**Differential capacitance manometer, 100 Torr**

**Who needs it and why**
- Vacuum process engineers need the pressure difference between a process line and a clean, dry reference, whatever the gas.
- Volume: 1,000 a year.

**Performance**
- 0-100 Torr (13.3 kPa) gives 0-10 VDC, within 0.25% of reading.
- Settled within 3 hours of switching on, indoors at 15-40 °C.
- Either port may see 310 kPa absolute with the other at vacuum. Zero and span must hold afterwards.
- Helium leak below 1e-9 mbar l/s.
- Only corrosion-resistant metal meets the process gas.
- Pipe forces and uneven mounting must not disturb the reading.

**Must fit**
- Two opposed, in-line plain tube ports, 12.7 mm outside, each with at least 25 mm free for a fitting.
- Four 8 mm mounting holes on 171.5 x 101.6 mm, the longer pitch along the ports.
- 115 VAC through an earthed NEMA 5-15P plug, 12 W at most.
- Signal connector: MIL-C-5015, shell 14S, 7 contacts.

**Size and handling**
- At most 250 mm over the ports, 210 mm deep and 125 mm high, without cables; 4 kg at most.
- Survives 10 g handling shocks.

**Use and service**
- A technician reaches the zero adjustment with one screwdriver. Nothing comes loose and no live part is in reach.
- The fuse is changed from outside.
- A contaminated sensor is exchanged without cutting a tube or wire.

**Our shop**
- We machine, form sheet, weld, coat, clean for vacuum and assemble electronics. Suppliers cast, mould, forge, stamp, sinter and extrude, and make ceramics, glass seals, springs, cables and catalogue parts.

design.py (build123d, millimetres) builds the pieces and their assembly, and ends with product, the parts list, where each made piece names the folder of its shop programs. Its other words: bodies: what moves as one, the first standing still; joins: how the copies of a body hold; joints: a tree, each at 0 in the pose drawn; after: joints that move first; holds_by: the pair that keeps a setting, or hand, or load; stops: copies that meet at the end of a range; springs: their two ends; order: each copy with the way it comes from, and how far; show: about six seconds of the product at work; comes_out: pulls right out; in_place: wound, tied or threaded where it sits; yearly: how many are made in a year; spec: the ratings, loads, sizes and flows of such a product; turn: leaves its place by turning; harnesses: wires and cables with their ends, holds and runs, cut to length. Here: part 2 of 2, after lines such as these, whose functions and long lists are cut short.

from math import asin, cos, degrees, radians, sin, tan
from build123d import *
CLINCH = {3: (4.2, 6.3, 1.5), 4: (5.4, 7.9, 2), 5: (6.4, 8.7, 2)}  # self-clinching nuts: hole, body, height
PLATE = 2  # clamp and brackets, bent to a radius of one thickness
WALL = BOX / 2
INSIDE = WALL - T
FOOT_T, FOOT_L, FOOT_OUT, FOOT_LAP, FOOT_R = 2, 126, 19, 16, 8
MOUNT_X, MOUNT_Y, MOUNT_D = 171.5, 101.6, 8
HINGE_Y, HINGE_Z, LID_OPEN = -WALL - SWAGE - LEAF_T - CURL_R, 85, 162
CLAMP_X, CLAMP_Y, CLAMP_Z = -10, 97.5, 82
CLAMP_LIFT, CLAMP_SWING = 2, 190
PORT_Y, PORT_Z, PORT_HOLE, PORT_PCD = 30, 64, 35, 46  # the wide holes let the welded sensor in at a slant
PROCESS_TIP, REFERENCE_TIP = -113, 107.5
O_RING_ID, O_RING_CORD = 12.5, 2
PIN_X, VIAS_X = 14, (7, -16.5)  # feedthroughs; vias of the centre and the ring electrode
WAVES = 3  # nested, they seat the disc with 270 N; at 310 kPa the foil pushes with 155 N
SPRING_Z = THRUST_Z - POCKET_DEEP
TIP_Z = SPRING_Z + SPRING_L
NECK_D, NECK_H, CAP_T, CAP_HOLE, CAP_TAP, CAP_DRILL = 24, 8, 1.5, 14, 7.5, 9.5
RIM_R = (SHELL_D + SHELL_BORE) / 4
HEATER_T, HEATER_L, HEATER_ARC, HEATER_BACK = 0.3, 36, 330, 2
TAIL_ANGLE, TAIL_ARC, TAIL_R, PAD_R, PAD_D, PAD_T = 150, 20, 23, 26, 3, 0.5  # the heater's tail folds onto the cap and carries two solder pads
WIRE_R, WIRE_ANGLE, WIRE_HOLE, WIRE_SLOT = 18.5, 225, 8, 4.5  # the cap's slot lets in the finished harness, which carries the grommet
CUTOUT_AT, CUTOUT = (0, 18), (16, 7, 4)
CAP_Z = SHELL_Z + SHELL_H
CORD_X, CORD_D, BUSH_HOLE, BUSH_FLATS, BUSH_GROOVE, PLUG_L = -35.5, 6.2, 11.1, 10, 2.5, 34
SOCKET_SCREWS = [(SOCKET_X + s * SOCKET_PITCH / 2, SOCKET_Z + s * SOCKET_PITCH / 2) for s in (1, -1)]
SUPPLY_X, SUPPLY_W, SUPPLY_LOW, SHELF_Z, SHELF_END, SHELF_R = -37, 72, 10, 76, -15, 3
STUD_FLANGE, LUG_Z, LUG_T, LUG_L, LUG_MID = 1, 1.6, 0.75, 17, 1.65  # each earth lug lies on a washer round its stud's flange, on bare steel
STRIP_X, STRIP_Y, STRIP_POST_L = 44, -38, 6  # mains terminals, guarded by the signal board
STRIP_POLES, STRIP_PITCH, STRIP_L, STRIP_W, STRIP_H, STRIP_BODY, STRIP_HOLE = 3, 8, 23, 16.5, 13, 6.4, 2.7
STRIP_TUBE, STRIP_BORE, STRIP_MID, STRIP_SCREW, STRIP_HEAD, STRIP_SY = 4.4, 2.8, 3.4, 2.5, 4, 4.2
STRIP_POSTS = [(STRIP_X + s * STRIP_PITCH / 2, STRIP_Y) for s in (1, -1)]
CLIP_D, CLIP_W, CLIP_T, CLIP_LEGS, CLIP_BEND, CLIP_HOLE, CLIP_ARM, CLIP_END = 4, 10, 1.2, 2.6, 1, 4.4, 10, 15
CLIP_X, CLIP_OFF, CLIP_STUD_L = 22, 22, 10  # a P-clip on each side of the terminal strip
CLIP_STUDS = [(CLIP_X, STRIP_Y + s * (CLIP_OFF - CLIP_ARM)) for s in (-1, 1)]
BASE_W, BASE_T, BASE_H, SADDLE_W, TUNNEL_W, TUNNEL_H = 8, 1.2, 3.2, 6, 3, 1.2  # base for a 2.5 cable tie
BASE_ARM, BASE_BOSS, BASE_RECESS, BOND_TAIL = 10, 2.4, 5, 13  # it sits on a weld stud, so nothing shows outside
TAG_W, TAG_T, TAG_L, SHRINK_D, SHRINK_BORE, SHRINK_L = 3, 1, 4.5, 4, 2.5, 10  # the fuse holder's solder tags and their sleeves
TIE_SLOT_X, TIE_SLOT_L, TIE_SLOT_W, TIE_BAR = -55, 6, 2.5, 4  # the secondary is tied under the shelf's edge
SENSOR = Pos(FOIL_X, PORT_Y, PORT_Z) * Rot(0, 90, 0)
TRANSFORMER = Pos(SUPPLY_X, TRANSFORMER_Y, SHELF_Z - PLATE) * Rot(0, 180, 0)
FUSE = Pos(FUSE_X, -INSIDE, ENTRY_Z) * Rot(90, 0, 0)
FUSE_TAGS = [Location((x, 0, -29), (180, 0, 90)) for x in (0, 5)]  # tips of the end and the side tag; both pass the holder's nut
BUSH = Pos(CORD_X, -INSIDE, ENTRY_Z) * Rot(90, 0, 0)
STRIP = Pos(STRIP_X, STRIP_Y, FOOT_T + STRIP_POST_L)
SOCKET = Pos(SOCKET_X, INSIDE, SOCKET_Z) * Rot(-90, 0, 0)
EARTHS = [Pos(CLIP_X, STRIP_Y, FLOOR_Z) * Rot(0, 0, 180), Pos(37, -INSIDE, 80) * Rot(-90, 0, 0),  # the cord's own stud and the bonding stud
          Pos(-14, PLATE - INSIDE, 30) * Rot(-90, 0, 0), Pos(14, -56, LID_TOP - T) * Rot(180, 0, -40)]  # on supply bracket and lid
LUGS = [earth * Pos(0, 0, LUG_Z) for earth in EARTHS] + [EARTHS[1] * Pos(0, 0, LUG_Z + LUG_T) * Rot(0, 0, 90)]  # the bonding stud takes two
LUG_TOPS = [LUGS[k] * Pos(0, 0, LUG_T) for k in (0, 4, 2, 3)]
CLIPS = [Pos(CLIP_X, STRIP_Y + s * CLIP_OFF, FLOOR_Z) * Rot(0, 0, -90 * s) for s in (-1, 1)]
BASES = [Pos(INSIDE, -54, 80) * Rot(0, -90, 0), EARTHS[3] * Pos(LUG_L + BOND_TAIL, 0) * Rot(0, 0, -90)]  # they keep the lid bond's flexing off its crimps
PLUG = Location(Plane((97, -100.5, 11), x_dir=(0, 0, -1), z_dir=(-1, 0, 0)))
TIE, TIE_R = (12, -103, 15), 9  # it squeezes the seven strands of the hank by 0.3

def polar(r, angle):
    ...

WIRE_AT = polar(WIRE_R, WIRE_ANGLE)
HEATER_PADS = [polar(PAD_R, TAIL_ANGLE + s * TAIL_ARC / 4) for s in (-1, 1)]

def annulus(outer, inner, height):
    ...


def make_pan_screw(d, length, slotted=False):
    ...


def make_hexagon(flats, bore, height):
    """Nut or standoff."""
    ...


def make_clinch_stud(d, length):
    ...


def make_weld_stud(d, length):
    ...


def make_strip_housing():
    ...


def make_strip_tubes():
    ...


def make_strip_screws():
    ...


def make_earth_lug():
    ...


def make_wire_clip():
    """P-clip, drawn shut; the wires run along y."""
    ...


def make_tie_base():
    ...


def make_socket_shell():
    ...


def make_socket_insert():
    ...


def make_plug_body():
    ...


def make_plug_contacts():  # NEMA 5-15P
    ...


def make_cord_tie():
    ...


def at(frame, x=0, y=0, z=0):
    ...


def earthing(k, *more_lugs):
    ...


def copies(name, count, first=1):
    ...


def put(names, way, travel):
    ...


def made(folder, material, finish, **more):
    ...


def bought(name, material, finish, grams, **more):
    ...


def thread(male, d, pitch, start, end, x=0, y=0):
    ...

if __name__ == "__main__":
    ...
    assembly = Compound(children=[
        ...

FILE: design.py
        *[Pos(x, y, FOOT_T) * annulus(CLINCH[3][0], 2.5, STRIP_POST_L) for x, y in STRIP_POSTS],  # Strip post
        STRIP * make_strip_housing(),  # Terminal strip housing-1
        STRIP * make_strip_tubes(),  # Terminal strip tubes-1
        STRIP * make_strip_screws(),  # Terminal strip screws-1
        *[Pos(x, y, FOOT_T + STRIP_POST_L + STRIP_BODY) * make_pan_screw(2.5, 10) for x, y in STRIP_POSTS],  # Strip screw
        *[earth * make_weld_stud(4, 8) for earth in EARTHS],  # Earth stud
        *[earth * annulus(12, 6.4, LUG_Z) for earth in EARTHS],  # Earth washer
        *[lug * make_earth_lug() for lug in LUGS],  # Earth lug
        *[top * annulus(8, 4.3, 0.5) for top in LUG_TOPS],  # Toothed washer
        *[top * Pos(0, 0, 0.5) * make_hexagon(7, 4, 3.2) for top in LUG_TOPS],  # Earth nut
        *[Pos(x, y, FOOT_T) * make_clinch_stud(4, CLIP_STUD_L) for x, y in CLIP_STUDS],  # Clip stud
        *[clip * make_wire_clip() for clip in CLIPS],  # Wire clip
        *[clip * Pos(CLIP_ARM, 0, CLIP_LEGS) * annulus(9, 4.3, 0.8) for clip in CLIPS],  # Clip washer
        *[clip * Pos(CLIP_ARM, 0, CLIP_LEGS + 0.8) * make_hexagon(7, 4, 3.2) for clip in CLIPS],  # Clip nut
        *[base * Pos(BASE_ARM, 0) * make_weld_stud(3, 6) for base in BASES],  # Base stud
        *[base * make_tie_base() for base in BASES],  # Tie base
        *[base * Pos(BASE_ARM, 0, BASE_BOSS) * make_hexagon(5.5, 3, 2.4) for base in BASES],  # Base nut
        SOCKET * make_socket_shell(),  # Socket shell-1
        SOCKET * make_socket_insert(),  # Socket insert-1
        *[Pos(x, WALL, z) * Rot(-90, 0, 0) * make_pan_screw(3, 8) for x, z in SOCKET_SCREWS],  # Socket screw
        *[Pos(x, INSIDE - 3, z) * Rot(90, 0, 0) * make_hexagon(5.5, 3, 2.4) for x, z in SOCKET_SCREWS],  # Socket nut
        PLUG * make_plug_body(),  # Plug body-1
        PLUG * Pos(0, 5.5) * make_plug_contacts(),  # Plug contacts-1
        Pos(TIE) * make_cord_tie(),  # Cord tie-1
    ])

EAST, WEST, NORTH, SOUTH, ABOVE, BELOW = (1, 0, 0), (-1, 0, 0), (0, 1, 0), (0, -1, 0), (0, 0, 1), (0, 0, -1)
STEEL, PLATE_STEEL, HINGE_STEEL, ALLOY = "steel DC01", "mild steel S235", "structural steel S355", "nickel alloy 625"
BLACK, BRIGHT = "#1c1b19 paint", "stainless steel"
FEEDTHROUGH = "glass-to-metal feedthrough, one pin of 1 mm, weld eyelet 5 mm"
FUSE_HOLDER = "panel fuse holder M12 with fuse 5 x 20, T 0.25 A 250 V"
TERMINAL_STRIP = "terminal strip, 3 poles, 2.5 mm2, 450 V, 24 A"
SIGNAL_SOCKET = "box receptacle MIL-C-5015, shell 14S, 7 sockets"
MAINS_PLUG = "grey cord set SVT 18/3 with moulded mains plug NEMA 5-15P, 10 A"
STRIP_CLAMPS = [(k * STRIP_PITCH, s * STRIP_SY) for k in (-1, 0, 1) for s in (-1, 1)]
CAP_TOP = CAP_Z + CAP_T
MAINS_A, HEATER_A = 0.1, 0.25
STRANDS = {f"strand {k}": at(Pos(TIE), 0, *polar(n * CORD_D, angle))  # six lie round one in the twist tie
           for k, (n, angle) in enumerate(((1, 210), (1, 90), (1, 330), (1, 30), (0, 0), (1, 150), (1, 270)), 1)}
HANK = [  # length and way of each loop of the coiled cord
    [111, (-45, -102, 28), (-41, -122, 18), (-14, -116, 11)],
    [186, (37, -111, 8), (65, -118, 5), (88, -117, 15), (87, -102, 31), (65, -96, 33), (38, -100, 26)],
    [162, (-14, -107, 21), (-41, -110, 19), (-56, -92, 8), (-39, -81, 3), (-15, -88, 8)],
    [168, (38, -93, 8), (60, -86, 4), (79, -83, 14), (76, -91, 33), (56, -95, 34), (35, -96, 23)],
    [142, (-15, -87, 19), (-40, -85, 17), (-41, -110, 10), (-16, -111, 12)],
    [161, (38, -108, 12), (63, -114, 8), (79, -111, 25), (59, -105, 40), (36, -107, 27)],
    [150, (-13, -115, 18), (-35, -119, 15), (-51, -104, 7), (-34, -89, 3), (-13, -96, 6)],
    [51, (38, -102, 9)],
]


def way(frame, x=0, y=0, z=0):
    return tuple(Vector(at(frame, x, y, z)) - frame.position)


def on_cap(x, y, high):
    return at(SENSOR, x, y, CAP_TOP + high)


def end(on, by, place, out, **more):
    return {"on": on, "by": by, "at": place, "out": out, **more}


def header(board, ref, **more):
    return {"board": f"{board} board-1", "ref": ref, **more}


def ring(stud, lug, **more):
    frame, name = LUGS[lug - 1], f"Earth lug-{lug}"
    return end(f"Earth stud-{stud}", "ring M4", at(frame, LUG_L, 0, LUG_MID), way(frame, 1), drawn=name, after=name, **more)


def pole(k, side):
    """A ferrule in the terminal strip; the cord comes from side -1, and the middle pole stays empty."""
    return end("Terminal strip tubes-1", "ferrule", at(STRIP, k * STRIP_PITCH, side * (STRIP_W / 2 - 2), STRIP_MID), (0, side, 0), after="Cord bushing-1")


def heater_pad(k):
    return end("Heater-1", "solder", on_cap(*HEATER_PADS[k], HEATER_T + PAD_T + 0.5), way(SENSOR, *polar(-1, TAIL_ANGLE)))


def clipped(k):
    return {"by": f"Wire clip-{k}", "at": at(CLIPS[k - 1], z=CLIP_T + CLIP_D / 2), "along": EAST, "after": f"Wire clip-{k}"}


def tied(k):
    return {"tie": f"Tie base-{k}", "at": at(BASES[k - 1], z=BASE_H + 1.2), "along": way(BASES[k - 1], y=1), "after": f"Tie base-{k}"}


def covered(cover, *via):
    return {"via": via, "cover": cover}


def pin_to_pin(first, second, size, *wires):
    return [[net, f"{first}.{k}", f"{second}.{k}", f"{size} {colour}", amps] for k, (net, colour, amps) in enumerate(wires, 1)]


HARNESSES = [  # inside the box, mains wires lie under the shelf and the signal board, low-voltage wires over them
    {"name": "Mains cord", "after": "Plug body-1",
     "ends": {"plug": end("Plug body-1", "mould", at(PLUG, z=PLUG_L), WEST, drawn="Plug body-1"), "jacket": {"by": "strip", "at": at(BUSH, z=-29.5), "along": NORTH},
              "live": pole(-1, -1), "neutral": pole(1, -1), "earth": ring(1, 1, fitted_in_place=True)},  # the lug is crimped on once the cord is through the wall
     "holds": {"bushing": {"by": "Cord bushing-1", "at": at(BUSH, z=-1.5), "along": NORTH, "after": "Cord bushing-1"}, "clip": clipped(1),
               **{name: {"at": place, "along": EAST} for name, place in STRANDS.items()},
               "strand 5": {"by": "Cord tie-1", "at": TIE, "along": EAST, "after": "Cord tie-1"}},
     "runs": [*[[first, *loop, second] for first, loop, second in zip(["bushing", *STRANDS], HANK, [*STRANDS, "plug"])], ["bushing", 28, "jacket"],
              covered("twisted", "jacket", 80, (-27, -35, 22), (-12, -46, 15), (4, -57, 8), "clip"), ["clip", 22, "live"], ["clip", 39, (44, -61, 9), "neutral"],
              ["jacket", 140, (-38, -33, 20), (-52, -32, 10), (-64, -47, 5), (-52, -63, 5), (-29, -55, 5), (-10, -39, 6), "earth"]],  # the last core to go taut
     "cables": [{"kind": "3x0.82 grey mains cable SVT 18/3", "d": CORD_D, "from": "plug", "to": "jacket",
                 "cores": [["L", "L", "L", "black", MAINS_A], ["N", "N", "N", "white", MAINS_A], ["PE", "PE", "PE", "green", 0]]}],
     "wires": [["L", "jacket.L", "live.1", "AWG18 black", MAINS_A], ["N", "jacket.N", "neutral.1", "AWG18 white", MAINS_A], ["PE", "jacket.PE", "earth.1", "AWG18 green"]]},
    {"name": "Primary", "after": "Transformer screw-1",
     "ends": {"live": pole(-1, 1), "neutral": pole(1, 1), "winding": end("Transformer-1", "lead", at(TRANSFORMER, 7, 15, 33), BELOW, row=EAST, pitch=3),
              **{name: end("Fuse holder-1", "solder", at(FUSE * tag), way(FUSE * tag, z=1)) for name, tag in zip(("fuse in", "fuse out"), FUSE_TAGS)}},  # live feeds the contact furthest from the cap
     "holds": {"fork": {"at": (-26, -19, 14), "along": (1, 0.1, -0.3)}, "clip": clipped(2)},
     "runs": [["fuse in", 53, (-56, -30, 22), (-46, -20, 16), "fork"], ["winding", 38, "fuse out"], ["winding", 36, "fork"], covered("twisted", "fork", 50, (0, -16, 8), "clip"),
              ["clip", 22, "live"], ["clip", 39, (44, -15, 9), "neutral"]],
     "wires": [["L", "live.1", "fuse in.1", "AWG18 black", MAINS_A], ["L fused", "fuse out.1", "winding.1", "AWG18 black", MAINS_A],
               ["N", "neutral.1", "winding.2", "AWG18 white", MAINS_A]]},
    {"name": "Secondary", "after": "Transformer screw-1",
     "ends": {"winding": end("Transformer-1", "lead", at(TRANSFORMER, 0, 15, 9), ABOVE, row=EAST, pitch=2.5), "supply": header("Supply", "J1", after="Board screw-1")},
     "holds": {"tie": {"tie": "Supply bracket-1", "at": (TIE_SLOT_X, SHELF_END - TIE_BAR / 2, SHELF_Z - PLATE - 2), "along": WEST}},
     "runs": [["winding", 23, "tie"], covered("sleeve", "tie", 70, (-65, -11, 77), (-61, -13, 95), (-46, -20, 104), "supply")],  # round the edges of shelf and board
     "wires": pin_to_pin("winding", "supply", "AWG22", ("AC1", "red", 0.35), ("0V", "yellow", 0.5), ("AC2", "red", 0.35))},
    {"name": "15 V", "after": "Board screw-5",
     "ends": {"supply": header("Supply", "J2"), "signal": header("Signal", "J1")},
     "runs": [covered("twisted", "supply", 57, (-2, -52, 102), (7, -52, 88), "signal")],
     "wires": pin_to_pin("supply", "signal", "AWG24", ("+15V", "red", 0.05), ("0V", "black", 0.05))},
    {"name": "Bridge", "after": "Bridge screw-1",
     "ends": {"bridge": header("Bridge", "J1"), "signal": header("Signal", "J2", after="Board screw-5", fitted_in_place=True)},  # the grommet goes on before this housing
     "holds": {"seal": {"by": "glue", "on": "Grommet-1", "at": on_cap(*WIRE_AT, 0), "along": EAST, "after": "Grommet-1"}},  # silicone takes the pull and stops draughts
     "runs": [["bridge", 7.3, "seal"], covered("twisted", "seal", 64, (20, 13, 79), (27, -8, 82), "signal")],
     "wires": pin_to_pin("bridge", "signal", "AWG26 PTFE", ("+15V", "red", 0.03), ("0V", "black", 0.03), ("EXC", "orange", 0.005), ("SIG", "blue", 0.001), ("COM", "grey", 0.001))},
    {"name": "Oven", "after": "Heater-1",
     "ends": {"cut-out": end("Thermal cut-out-1", "lead", on_cap(-CUTOUT[0] / 2, CUTOUT_AT[1], CUTOUT[2] / 2), ABOVE, row=NORTH, pitch=3),
              "heater in": heater_pad(0), "heater out": heater_pad(1), "probe": end("Thermistor-1", "lead", on_cap(-RIM_R, 0, 0), EAST, row=NORTH, pitch=1),
              "supply": header("Supply", "J3", after="Board screw-5")},
     "holds": {"tape": {"by": "tape", "on": "Shell cap-1", "at": on_cap(-20, -4, 1.2), "along": SOUTH}},
     "runs": [["cut-out", 14, "heater in"], ["cut-out", 27, on_cap(-15, 10, 1.5), "tape"], ["heater out", 17, "tape"], ["probe", 18, on_cap(-25, 2, 3), "tape"],
              covered("twisted", "tape", 96, on_cap(-19, -14, 2.5), on_cap(*polar(PAD_R, WIRE_ANGLE), 9), (24, 0, 88), (6, -26, 101), "supply")],
     "wires": [["+24V", "supply.1", "cut-out.1", "AWG26 PTFE red", HEATER_A], ["+24V guarded", "cut-out.2", "heater in.1", "AWG26 PTFE red", HEATER_A],
               ["HEAT", "supply.2", "heater out.1", "AWG26 PTFE brown", HEATER_A],
               ["NTC", "supply.3", "probe.1", "AWG26 PTFE yellow", 0.001], ["0V", "supply.4", "probe.2", "AWG26 PTFE yellow", 0.001]]},
    {"name": "Output", "after": "Socket insert-1",
     "ends": {"signal": header("Signal", "J3", after="Socket nut-1"),
              "socket": end("Socket insert-1", "solder", at(SOCKET, 0, -3.6, -14), SOUTH, pins={pin: at(SOCKET, *polar(4.2, a), -14) for pin, a in (("A", 240), ("B", 300))})},
     "runs": [covered("twisted", "signal", 100, (52, -10, 80), (51, 30, 83), "socket")],
     "wires": [["OUT", "signal.1", "socket.A", "AWG24 blue", 0.001], ["COM", "signal.2", "socket.B", "AWG24 grey", 0.001]]},
    {"name": "Bracket bond", "after": "Earth lug-3",
     "ends": {"bracket": ring(3, 3), "box": ring(2, 5)},
     "runs": [["bracket", 56, (28, -71, 38), "box"]],
     "wires": [["PE", "bracket.1", "box.1", "AWG18 green-yellow"]]},
    {"name": "Lid bond", "after": "Earth lug-2",
     "ends": {"box": ring(2, 2), "lid": ring(4, 4)},
     "holds": {"wall": tied(1), "top": tied(2)},
     "runs": [["box", 27, "wall"], ["top", BOND_TAIL, "lid"],  # the loop unrolls as the lid opens, and its sleeve guards it at the rim
              covered("clear sleeve", "wall", 155, (68, -16, 80), (62, 15, 86), (57, 21, 94), (47, 9, 102), (45, -23, 104), "top")],
     "wires": [["PE", "box.1", "lid.1", "AWG18 flex green-yellow"]]},
]

product = {
    "name": "Differential capacitance manometer, 100 Torr",
    "yearly": 1000,
    "pieces": {
        "Box": made("box", STEEL, BLACK),
        "Foot": made("foot", STEEL, BLACK),
        "Lid": made("lid", STEEL, BLACK),
        "Gasket": made("gasket", "foam", "dark grey foam"),
        "Label": made("label", "polyester film", "#c6bca5 plastic"),
        "Box leaf": made("box_leaf", HINGE_STEEL, BLACK),
        "Lid leaf": made("lid_leaf", HINGE_STEEL, BLACK),
        "Hinge pin": made("hinge_pin", "stainless steel 304", BRIGHT, set=True),
        "Clamp bracket": made("clamp_bracket", PLATE_STEEL, BLACK),
        "Clamp": made("clamp", PLATE_STEEL, "zinc steel"),
        "Port tube": made("port_tube", ALLOY, BRIGHT),
        "Reference tube": made("reference_tube", ALLOY, BRIGHT),
        "Collar": made("collar", "stainless steel 304", BRIGHT),
        "Guide collar": made("guide_collar", "stainless steel 304", BRIGHT),
        "Process cup": made("process_cup", ALLOY, BRIGHT),
        "Baffle": made("baffle", ALLOY, BRIGHT),
        "Diaphragm": made("diaphragm", ALLOY, BRIGHT),
        "Tension ring": made("tension_ring", ALLOY, BRIGHT),
        "Electrode disc": made("electrode_disc", "ceramic Al2O3", "white ceramic"),
        "Thrust ring": made("thrust_ring", ALLOY, BRIGHT),
        "Reference cover": made("reference_cover", ALLOY, BRIGHT),
        "Contact tip": made("contact_tip", "stainless steel 304", BRIGHT),
        "Contact spring": made("contact_spring", "stainless steel 304", BRIGHT),
        "Bridge board": made("bridge_board", "FR4", "green"),
        "Thermal shell": made("thermal_shell", "aluminium 6061-T6", "aluminium"),
        "Shell cap": made("shell_cap", "aluminium 5052-H32", "aluminium"),
        "Foam sleeve": made("foam_sleeve", "foam", "grey foam"),
        "Foam pad": made("foam_pad", "foam", "grey foam"),
        "Foam half pad": made("foam_half_pad", "foam", "grey foam"),
        "Supply bracket": made("supply_bracket", PLATE_STEEL, BLACK),
        "Supply board": made("supply_board", "FR4", "green"),
        "Signal board": made("signal_board", "FR4", "green"),
        "Clamp nut": {"bought": "CLINCH M5"},
        "Clamp screw": bought("slotted pan head screw ISO 1580 M5 x 10", "steel", "zinc steel", 2.7, threads=[thread(True, 5, 0.8, 0, -10)]),
        "Pinch screw": {"bought": "ISO4762 M4x14", "finish": BRIGHT},
        "Guide ring": {"bought": f"ORING {O_RING_ID}x{O_RING_CORD}"},
        "Collar washer": {"bought": "ISO7089 M5", "finish": BRIGHT},
        "Collar screw": {"bought": "ISO7045 M5x8", "finish": BRIGHT},
        "Wave spring": bought("wave spring washer 46.6 x 39.2 x 0.6, nickel alloy X-750, free height 3.9, 90 N", ALLOY, BRIGHT, 2.5, flexible=True),
        "Feedthrough eyelet": bought(FEEDTHROUGH, "nickel alloy Kovar", BRIGHT, 0.5),
        "Feedthrough glass": bought(FEEDTHROUGH, "borosilicate glass", "clear", 0.1),
        "Feedthrough pin": bought(FEEDTHROUGH, "nickel alloy Kovar", "gold", 0.1),
        "Board spacer": bought("round spacer M2.5 x 3, bore 2.7, outside 5, aluminium", "aluminium", "aluminium", 0.1),
        "Bridge screw": {"bought": "ISO7045 M2.5x8"},
        "Cap screw": {"bought": "ISO7045 M2.5x8"},
        "Grommet": bought("rubber grommet for an 8 mm hole, 8 x 5, 1.5 mm panel", "rubber", "black rubber", 0.5, flexible=True),
        "Heater": bought("polyimide foil heater 24 V 6 W, 36 x 196, self-adhesive, with solder tail", "polyimide", "#b8650f plastic", 3, flexible=True),
        "Thermistor": bought("NTC thermistor probe 10 kohm, 2 x 16, with PTFE leads", "epoxy", "black plastic", 0.2),
        "Thermal cut-out": bought("bimetal thermal cut-out 70 C, opens when hot, 2 A, with PTFE leads", "PBT", "white plastic", 1.5),
        "Supply nut": {"bought": "CLINCH M4"},
        "Supply washer": {"bought": "ISO7089 M4", "finish": BRIGHT},
        "Supply screw": {"bought": "ISO7045 M4x8", "finish": BRIGHT},
        "Transformer": bought("mains transformer EI 48, 115 V to 2 x 18 V, 12 VA, with flying leads and thermal fuse", "electrical steel", "zinc steel", 330),
        "Transformer nut": {"bought": "CLINCH M3"},
        "Transformer screw": {"bought": "ISO7045 M3x6"},
        "Supply post": {"bought": "STANDOFF M3x10"},
        "Board stud": {"bought": "STUD M3x8"},
        "Standoff": bought("brass pillar M3 x 50, tapped both ends, hexagon 5.5", "brass", "brass", 10.4, threads=[thread(False, 3, 0.5, 0, 8), thread(False, 3, 0.5, 50, 42)]),
        "Board screw": {"bought": "ISO7045 M3x6"},
        "Trimmer": bought("multi-turn trimmer 9.5 x 4.8 x 10, slotted screw on top", "PBT", "#1f6fb5 plastic", 1),
        "Fuse holder": bought(FUSE_HOLDER, "PBT", "black plastic", 6, threads=[thread(True, 12, 1, 0, -10), thread(False, 8, 1, 1, -6)]),
        "Fuse cap": bought(FUSE_HOLDER, "PBT", "light grey plastic", 2, threads=[thread(True, 8, 1, 0, -6)]),
        "Fuse holder nut": bought("panel nut M12 x 1, 15 across flats", "PA6", "black plastic", 0.4, threads=[thread(False, 12, 1, 0, 3)]),
        "Tag sleeve": bought(f"heat-shrink sleeve 4.8 / 1.6 x {SHRINK_L}, adhesive lined, 600 V", "polyolefin", "black plastic", 0.1, flexible=True),
        "Cord bushing": bought("strain relief bushing, hole 11.1 x 10, round cord 6", "pa6", "black plastic", 1.2),
        "Strip post": {"bought": "STANDOFF M2.5x6"},
        "Terminal strip housing": bought(TERMINAL_STRIP, "pa6", "white plastic", 2.6),
        "Terminal strip tubes": bought(TERMINAL_STRIP, "brass", "brass", 2.9, threads=[thread(False, STRIP_SCREW, 0.45, 4.8, 5.4, *xy) for xy in STRIP_CLAMPS]),
        "Terminal strip screws": bought(TERMINAL_STRIP, "zinc steel", "zinc steel", 1.1, threads=[thread(True, STRIP_SCREW, 0.45, 4.8, 9.75, *xy) for xy in STRIP_CLAMPS]),
        "Strip screw": {"bought": "ISO7045 M2.5x10"},
        "Earth stud": bought("weld stud M4 x 8, ISO 13918 PT, steel 4.8, copper plated", "mild steel S235", "copper plated steel", 0.8, threads=[thread(True, 4, 0.7, 1, 8)]),
        "Earth washer": {"bought": "ISO7089 M6"},
        "Earth lug": bought("ring lug M4 for 18 AWG, crimped", "copper, tinned", "tin", 0.6),
        "Toothed washer": bought("toothed lock washer DIN 6797 A, M4", "spring steel", "zinc steel", 0.1),
        "Earth nut": {"bought": "ISO4032 M4"},
        "Clip stud": {"bought": f"STUD M4x{CLIP_STUD_L}"},
        "Wire clip": bought(f"nylon P-clip {CLIP_D} mm, {CLIP_W} wide, M4, black", "pa6", "black plastic", 0.55, flexible=True),
        "Clip washer": {"bought": "ISO7089 M4"},
        "Clip nut": {"bought": "ISO4032 M4"},
        "Base stud": bought("weld stud M3 x 6, ISO 13918 PT, steel 4.8, copper plated", "mild steel S235", "copper plated steel", 0.4, threads=[thread(True, 3, 0.5, 1, 6)]),
        "Tie base": bought("nylon cable tie base for an M3 weld stud and a 2.5 tie", "pa6", "white plastic", 0.3),
        "Base nut": {"bought": "ISO4032 M3"},
        "Socket shell": bought(SIGNAL_SOCKET, "aluminium", "nickel", 14),

        "Socket insert": bought(SIGNAL_SOCKET, "phenolic", "#1f6fb5 plastic", 7),
        "Socket screw": {"bought": "ISO7045 M3x8"},
        "Socket nut": {"bought": "ISO4032 M3"},
        "Plug body": bought(MAINS_PLUG, "pvc", "#6f6b64 plastic", 20),
        "Plug contacts": bought(MAINS_PLUG, "brass", "brass", 7),
        "Cord tie": bought("twist tie 4 wide, soft wire in a plastic strip", "pvc", "#f4662a plastic", 0.3, flexible=True),
    },
    "bodies": {"frame": ["Box-1"], "lid": ["Lid-1", "Lid leaf-1", "Hinge pin-1", "Gasket-1", "Label-1", "Earth stud-4", *earthing(4), "Base stud-2", "Tie base-2", "Base nut-2"],
               "clamp": ["Clamp-1"], "screw": ["Clamp screw-1"]},
    "joins": [  # threads inside the box that have no toothed washer are set with thread locker
        *[[c, "Box-1", "weld"] for c in ("Foot-1", "Foot-2", "Box leaf-1", "Clamp bracket-1")],  # spot welds
        *[[stud, c, "weld"] for stud, c in zip(copies("Earth stud", 4), ("Box-1", "Box-1", "Supply bracket-1", "Lid-1"))],  # capacitor discharge
        ["Base stud-1", "Box-1", "weld"], ["Base stud-2", "Lid-1", "weld"],
        ["Lid leaf-1", "Lid-1", "weld"],  # spot welds
        ["Hinge pin-1", "Lid leaf-1", "stake"],  # captive between its heads; it may turn in both leaves
        ["Gasket-1", "Lid-1", "glue"], ["Label-1", "Lid-1", "glue"],
        *[[c, "Fuse holder-1", "glue"] for c in copies("Tag sleeve", 2)],
        ["Port tube-1", "Process cup-1", "weld"], ["Reference tube-1", "Reference cover-1", "weld"],  # TIG, at the inner lip, in a jig that holds the tube square
        *[[c, "Reference cover-1", "weld"] for c in ("Tension ring-1", *copies("Feedthrough eyelet", 2))],  # laser
        ["Baffle-1", "Process cup-1", "weld"], *[[f"Contact tip-{k}", f"Feedthrough pin-{k}", "weld"] for k in (1, 2)],  # laser tacks
        ["Diaphragm-1", "Tension ring-1", "weld"], ["Diaphragm-1", "Process cup-1", "weld"],  # laser: the lap seam on the stretched foil, then the rim
        ["Collar-1", "Port tube-1", "clamp"],
        *[[c, "Bridge board-1", "solder"] for c in copies("Feedthrough pin", 2)],
        *[[c, "Signal board-1", "solder"] for c in copies("Trimmer", 2)],
        ["Thermal shell-1", "Port tube-1", "glue"],  # conductive epoxy in the neck; the floor seats on the cup
        ["Heater-1", "Thermal shell-1", "glue"], ["Thermistor-1", "Thermal shell-1", "glue"], ["Thermal cut-out-1", "Shell cap-1", "glue"],
        *[[c, "Foam sleeve-1", "glue"] for c in ("Heater-1", "Foam pad-1", *copies("Foam half pad", 2))],
        # self-clinching parts hold by the sheet that flows into their undercuts, not by interference
        ["Clamp nut-1", "Clamp bracket-1", "press"], *[[c, "Box-1", "press"] for c in (*copies("Board stud", 4), *copies("Strip post", 2), *copies("Clip stud", 2))],
        *[[c, "Supply bracket-1", "press"] for c in (*copies("Supply nut", 2), *copies("Transformer nut", 2), *copies("Supply post", 4))],
        ["Cord bushing-1", "Supply bracket-1", "snap"], ["Grommet-1", "Shell cap-1", "snap"],
    ],
    "joints": [  # the foil bends and has no joint
        {"name": "screw", "type": "screw", "on": "frame", "moves": "screw", "at": [CLAMP_X, CLAMP_Y, CLAMP_Z], "axis": ABOVE, "pitch": 0.8, "range": [0, 3600], "comes_out": True},
        {"name": "clamp", "type": "turn-slide", "on": "frame", "moves": "clamp", "at": [CLAMP_X, CLAMP_Y, CLAMP_Z], "axis": ABOVE,
         "range": {"slide": [0, CLAMP_LIFT], "turn": [0, CLAMP_SWING]}, "after": {"screw": 900, "clamp.slide": CLAMP_LIFT}, "holds_by": ["Clamp screw-1", "Clamp-1"]},
        {"name": "lid", "type": "hinge", "on": "frame", "moves": "lid", "at": [0, HINGE_Y, HINGE_Z], "axis": EAST, "range": [0, LID_OPEN],
         "after": {"screw": 900, "clamp.slide": CLAMP_LIFT, "clamp.turn": 90}, "holds_by": "hand"},
    ],
    "stops": [{"joint": "lid", "at": LID_OPEN, "between": ["Lid-1", "Supply screw-2"]}],
    "springs": [{"copy": f"Contact spring-{k}", "from": ["frame", at(SENSOR, x, 0, SPRING_Z)], "to": ["frame", at(SENSOR, x, 0, TIP_Z)]}
                for k, x in ((1, PIN_X), (2, -PIN_X))],
    "harnesses": HARNESSES,
    "order": [
        {"put": ["Box-1"]}, put([*copies("Board stud", 4), *copies("Strip post", 2), *copies("Clip stud", 2)], BELOW, 10), put(copies("Foot", 2), BELOW, 10), put("Box leaf-1", SOUTH, 10),
        put("Clamp bracket-1", NORTH, 10), put("Earth stud-1", ABOVE, 110), put("Clamp nut-1", BELOW, 5),
        {"put": ["Earth stud-2"], "path": [[0, 5, 0], [0, 0, 35]]}, {"put": ["Base stud-1"], "path": [[-5, 0, 0], [0, 0, 35]]},  # welded to the flat blank, where the gun reaches
        *[{"group": f"lead {k}", "steps": [{"put": [f"Feedthrough {part}-{k}" for part in ("eyelet", "glass", "pin")]}, put(f"Contact tip-{k}", WEST, 10)]} for k in (1, 2)],
        {"group": "cover", "steps": [
            {"put": ["Reference cover-1"]}, put("Reference tube-1", EAST, 15), put("@lead 1", EAST, 130), put("@lead 2", EAST, 130), put(copies("Contact spring", 2), WEST, 15)]},
        {"group": "foil", "steps": [{"put": ["Tension ring-1"]}, put("Diaphragm-1", WEST, 10)]},
        {"group": "guide", "steps": [{"put": ["Guide collar-1"]}, put("Guide ring-1", EAST, 10)]},
        {"group": "sensor", "steps": [  # welded, cleaned and leak tested before the bridge board goes on
            {"put": ["Process cup-1"]}, put("Port tube-1", WEST, 15), put("Baffle-1", EAST, 10), put("@foil", EAST, 10),
            put("Electrode disc-1", EAST, 20), put("Thrust ring-1", EAST, 15), *[put(c, EAST, 15) for c in copies("Wave spring", WAVES)], put("@cover", EAST, 15),
            put(copies("Board spacer", 2), EAST, 125), put("Bridge board-1", EAST, 125), put(copies("Bridge screw", 2), EAST, 125),
            put("Thermal shell-1", WEST, 125), put("Shell cap-1", EAST, 110), put(copies("Cap screw", 3), EAST, 115),
            put(["Thermistor-1", "Grommet-1", "Thermal cut-out-1"], EAST, 120), put("Heater-1", EAST, 145),  # the heater is wrapped round the shell, not slid on
            put("Foam sleeve-1", WEST, 135), put("Foam pad-1", WEST, 70), *[put(c, EAST, 100) for c in copies("Foam half pad", 2)],
            put("Collar-1", WEST, 60), put("Pinch screw-1", ABOVE, 40), put("@guide", EAST, 45)]},
        # with the guide collar pushed up to the foam, the sensor goes in reference tube first, tilted by 31 degrees; it is lowered level, then slid back into the other hole
        {"put": ["@sensor"], "path": [[47, 0, 0], [-140, 0, 98]]},
        put(copies("Collar washer", 3), WEST, 45), put(copies("Collar screw", 3), WEST, 50),
        put(copies("Collar washer", 3, 4), EAST, 40), put(copies("Collar screw", 3, 4), EAST, 45),
        {"group": "supply", "steps": [
            {"put": ["Supply bracket-1"]}, *[put(c, NORTH, 65) for c in ("Earth stud-3", *earthing(3))],
            put(copies("Supply nut", 2), NORTH, 65), put(copies("Transformer nut", 2), ABOVE, 10), put(copies("Supply post", 4), ABOVE, 15),
            put(["Fuse holder-1", "Fuse cap-1"], SOUTH, 35), put("Fuse holder nut-1", NORTH, 65),
            put("Transformer-1", NORTH, 45), put(copies("Transformer screw", 2), BELOW, 70), put(copies("Tag sleeve", 2), NORTH, 6),
            put("Supply board-1", ABOVE, 10), put(copies("Board screw", 4), ABOVE, 15)]},
        {"put": ["@supply"], "path": [[0, 5.8, 0], [0, 0, 100]]},
        put(copies("Supply washer", 2), SOUTH, 10), put(copies("Supply screw", 2), SOUTH, 15),
        put([f"Terminal strip {part}-1" for part in ("housing", "tubes", "screws")], ABOVE, 110), put(copies("Strip screw", 2), ABOVE, 110),
        put(["Plug body-1", "Plug contacts-1"], ABOVE, 120), put("Cord bushing-1", SOUTH, 15),  # from outside, closed round the cord, whose free end goes to the terminal strip and the earth stud
        *[put(c, ABOVE, 110) for c in earthing(1)], *[{"put": [c], "path": [[0, 12, 0], [0, 0, 35]]} for c in earthing(2, 5)],
        *[put(copies(c, 2), ABOVE, 110) for c in ("Wire clip", "Clip washer", "Clip nut")],
        put(copies("Standoff", 4), ABOVE, 110),
        {"group": "signal", "steps": [{"put": ["Signal board-1"]}, put(copies("Trimmer", 2), ABOVE, 15)]},
        {"put": ["@signal"], "path": [[0, 0, 3], [-3, 4, 0], [0, 0, 60]]}, put(copies("Board screw", 4, 5), ABOVE, 60),
        {"put": ["Socket shell-1", "Socket insert-1"], "path": [[0, -14.6, 0], [0, 0, 50]]}, put(copies("Socket screw", 2), NORTH, 30),
        {"put": copies("Socket nut", 2), "path": [[0, -12, 0], [0, 0, 50]]}, *[{"put": [c], "path": [[-10, 0, 0], [0, 0, 35]]} for c in ("Tie base-1", "Base nut-1")],
        {"group": "lid", "steps": [{"put": ["Lid-1"]}, *[put(c, BELOW, 30) for c in ("Lid leaf-1", "Earth stud-4", "Base stud-2", "Gasket-1")], put("Label-1", ABOVE, 5),
                                   *[put(c, BELOW, 30) for c in (*earthing(4), "Tie base-2", "Base nut-2")]]},  # bonded while it lies open behind the box
        put("@lid", ABOVE, 30), put("Hinge pin-1", EAST, 180), put("Clamp-1", NORTH, 25), put("Clamp screw-1", ABOVE, 55),
        {"put": ["Cord tie-1"], "in_place": "tied"},
    ],
    "show": [{"light": True, "seconds": 0.5}, {"move": {"screw": 900, "clamp.slide": CLAMP_LIFT}, "seconds": 1}, {"move": {"clamp.turn": 90}, "seconds": 0.7}, {"move": {"lid": 110}, "seconds": 1.6},
             {"light": True, "seconds": 1}, {"move": {"lid": 0}, "seconds": 1.2}, {"move": {"clamp.turn": 0}, "seconds": 0.5}, {"move": {"screw": 0, "clamp.slide": 0}, "seconds": 0.7}],
    "spec": {
        "volts": 115, "watts": 10, "range_c": [15, 40], "hot": {"Heater-1": 50},
        "mbar": 0.001, "bar": 3.1,  # lowest and highest line pressure, absolute; full scale is a difference of 133 mbar
        "vacuum": ["Port tube-1", "Process cup-1", "Diaphragm-1", "Tension ring-1", "Reference cover-1", "Reference tube-1"],
        "wetted": ["Port tube-1", "Process cup-1", "Baffle-1", "Diaphragm-1"],  # the reference side takes clean, dry gas only
        "mates": [["Port tube-1", "tube 12.7", [PROCESS_TIP, PORT_Y, PORT_Z], WEST], ["Reference tube-1", "tube 12.7", [REFERENCE_TIP, PORT_Y, PORT_Z], EAST],
                  *[[c, f"holes {MOUNT_Y}"] for c in copies("Foot", 2)], ["Plug contacts-1", "NEMA 5-15P"], ["Socket shell-1", "MIL-C-5015 14S"]],
        "loads": [{"in": "Process cup-1", "bar": 3.1}],
    },
}
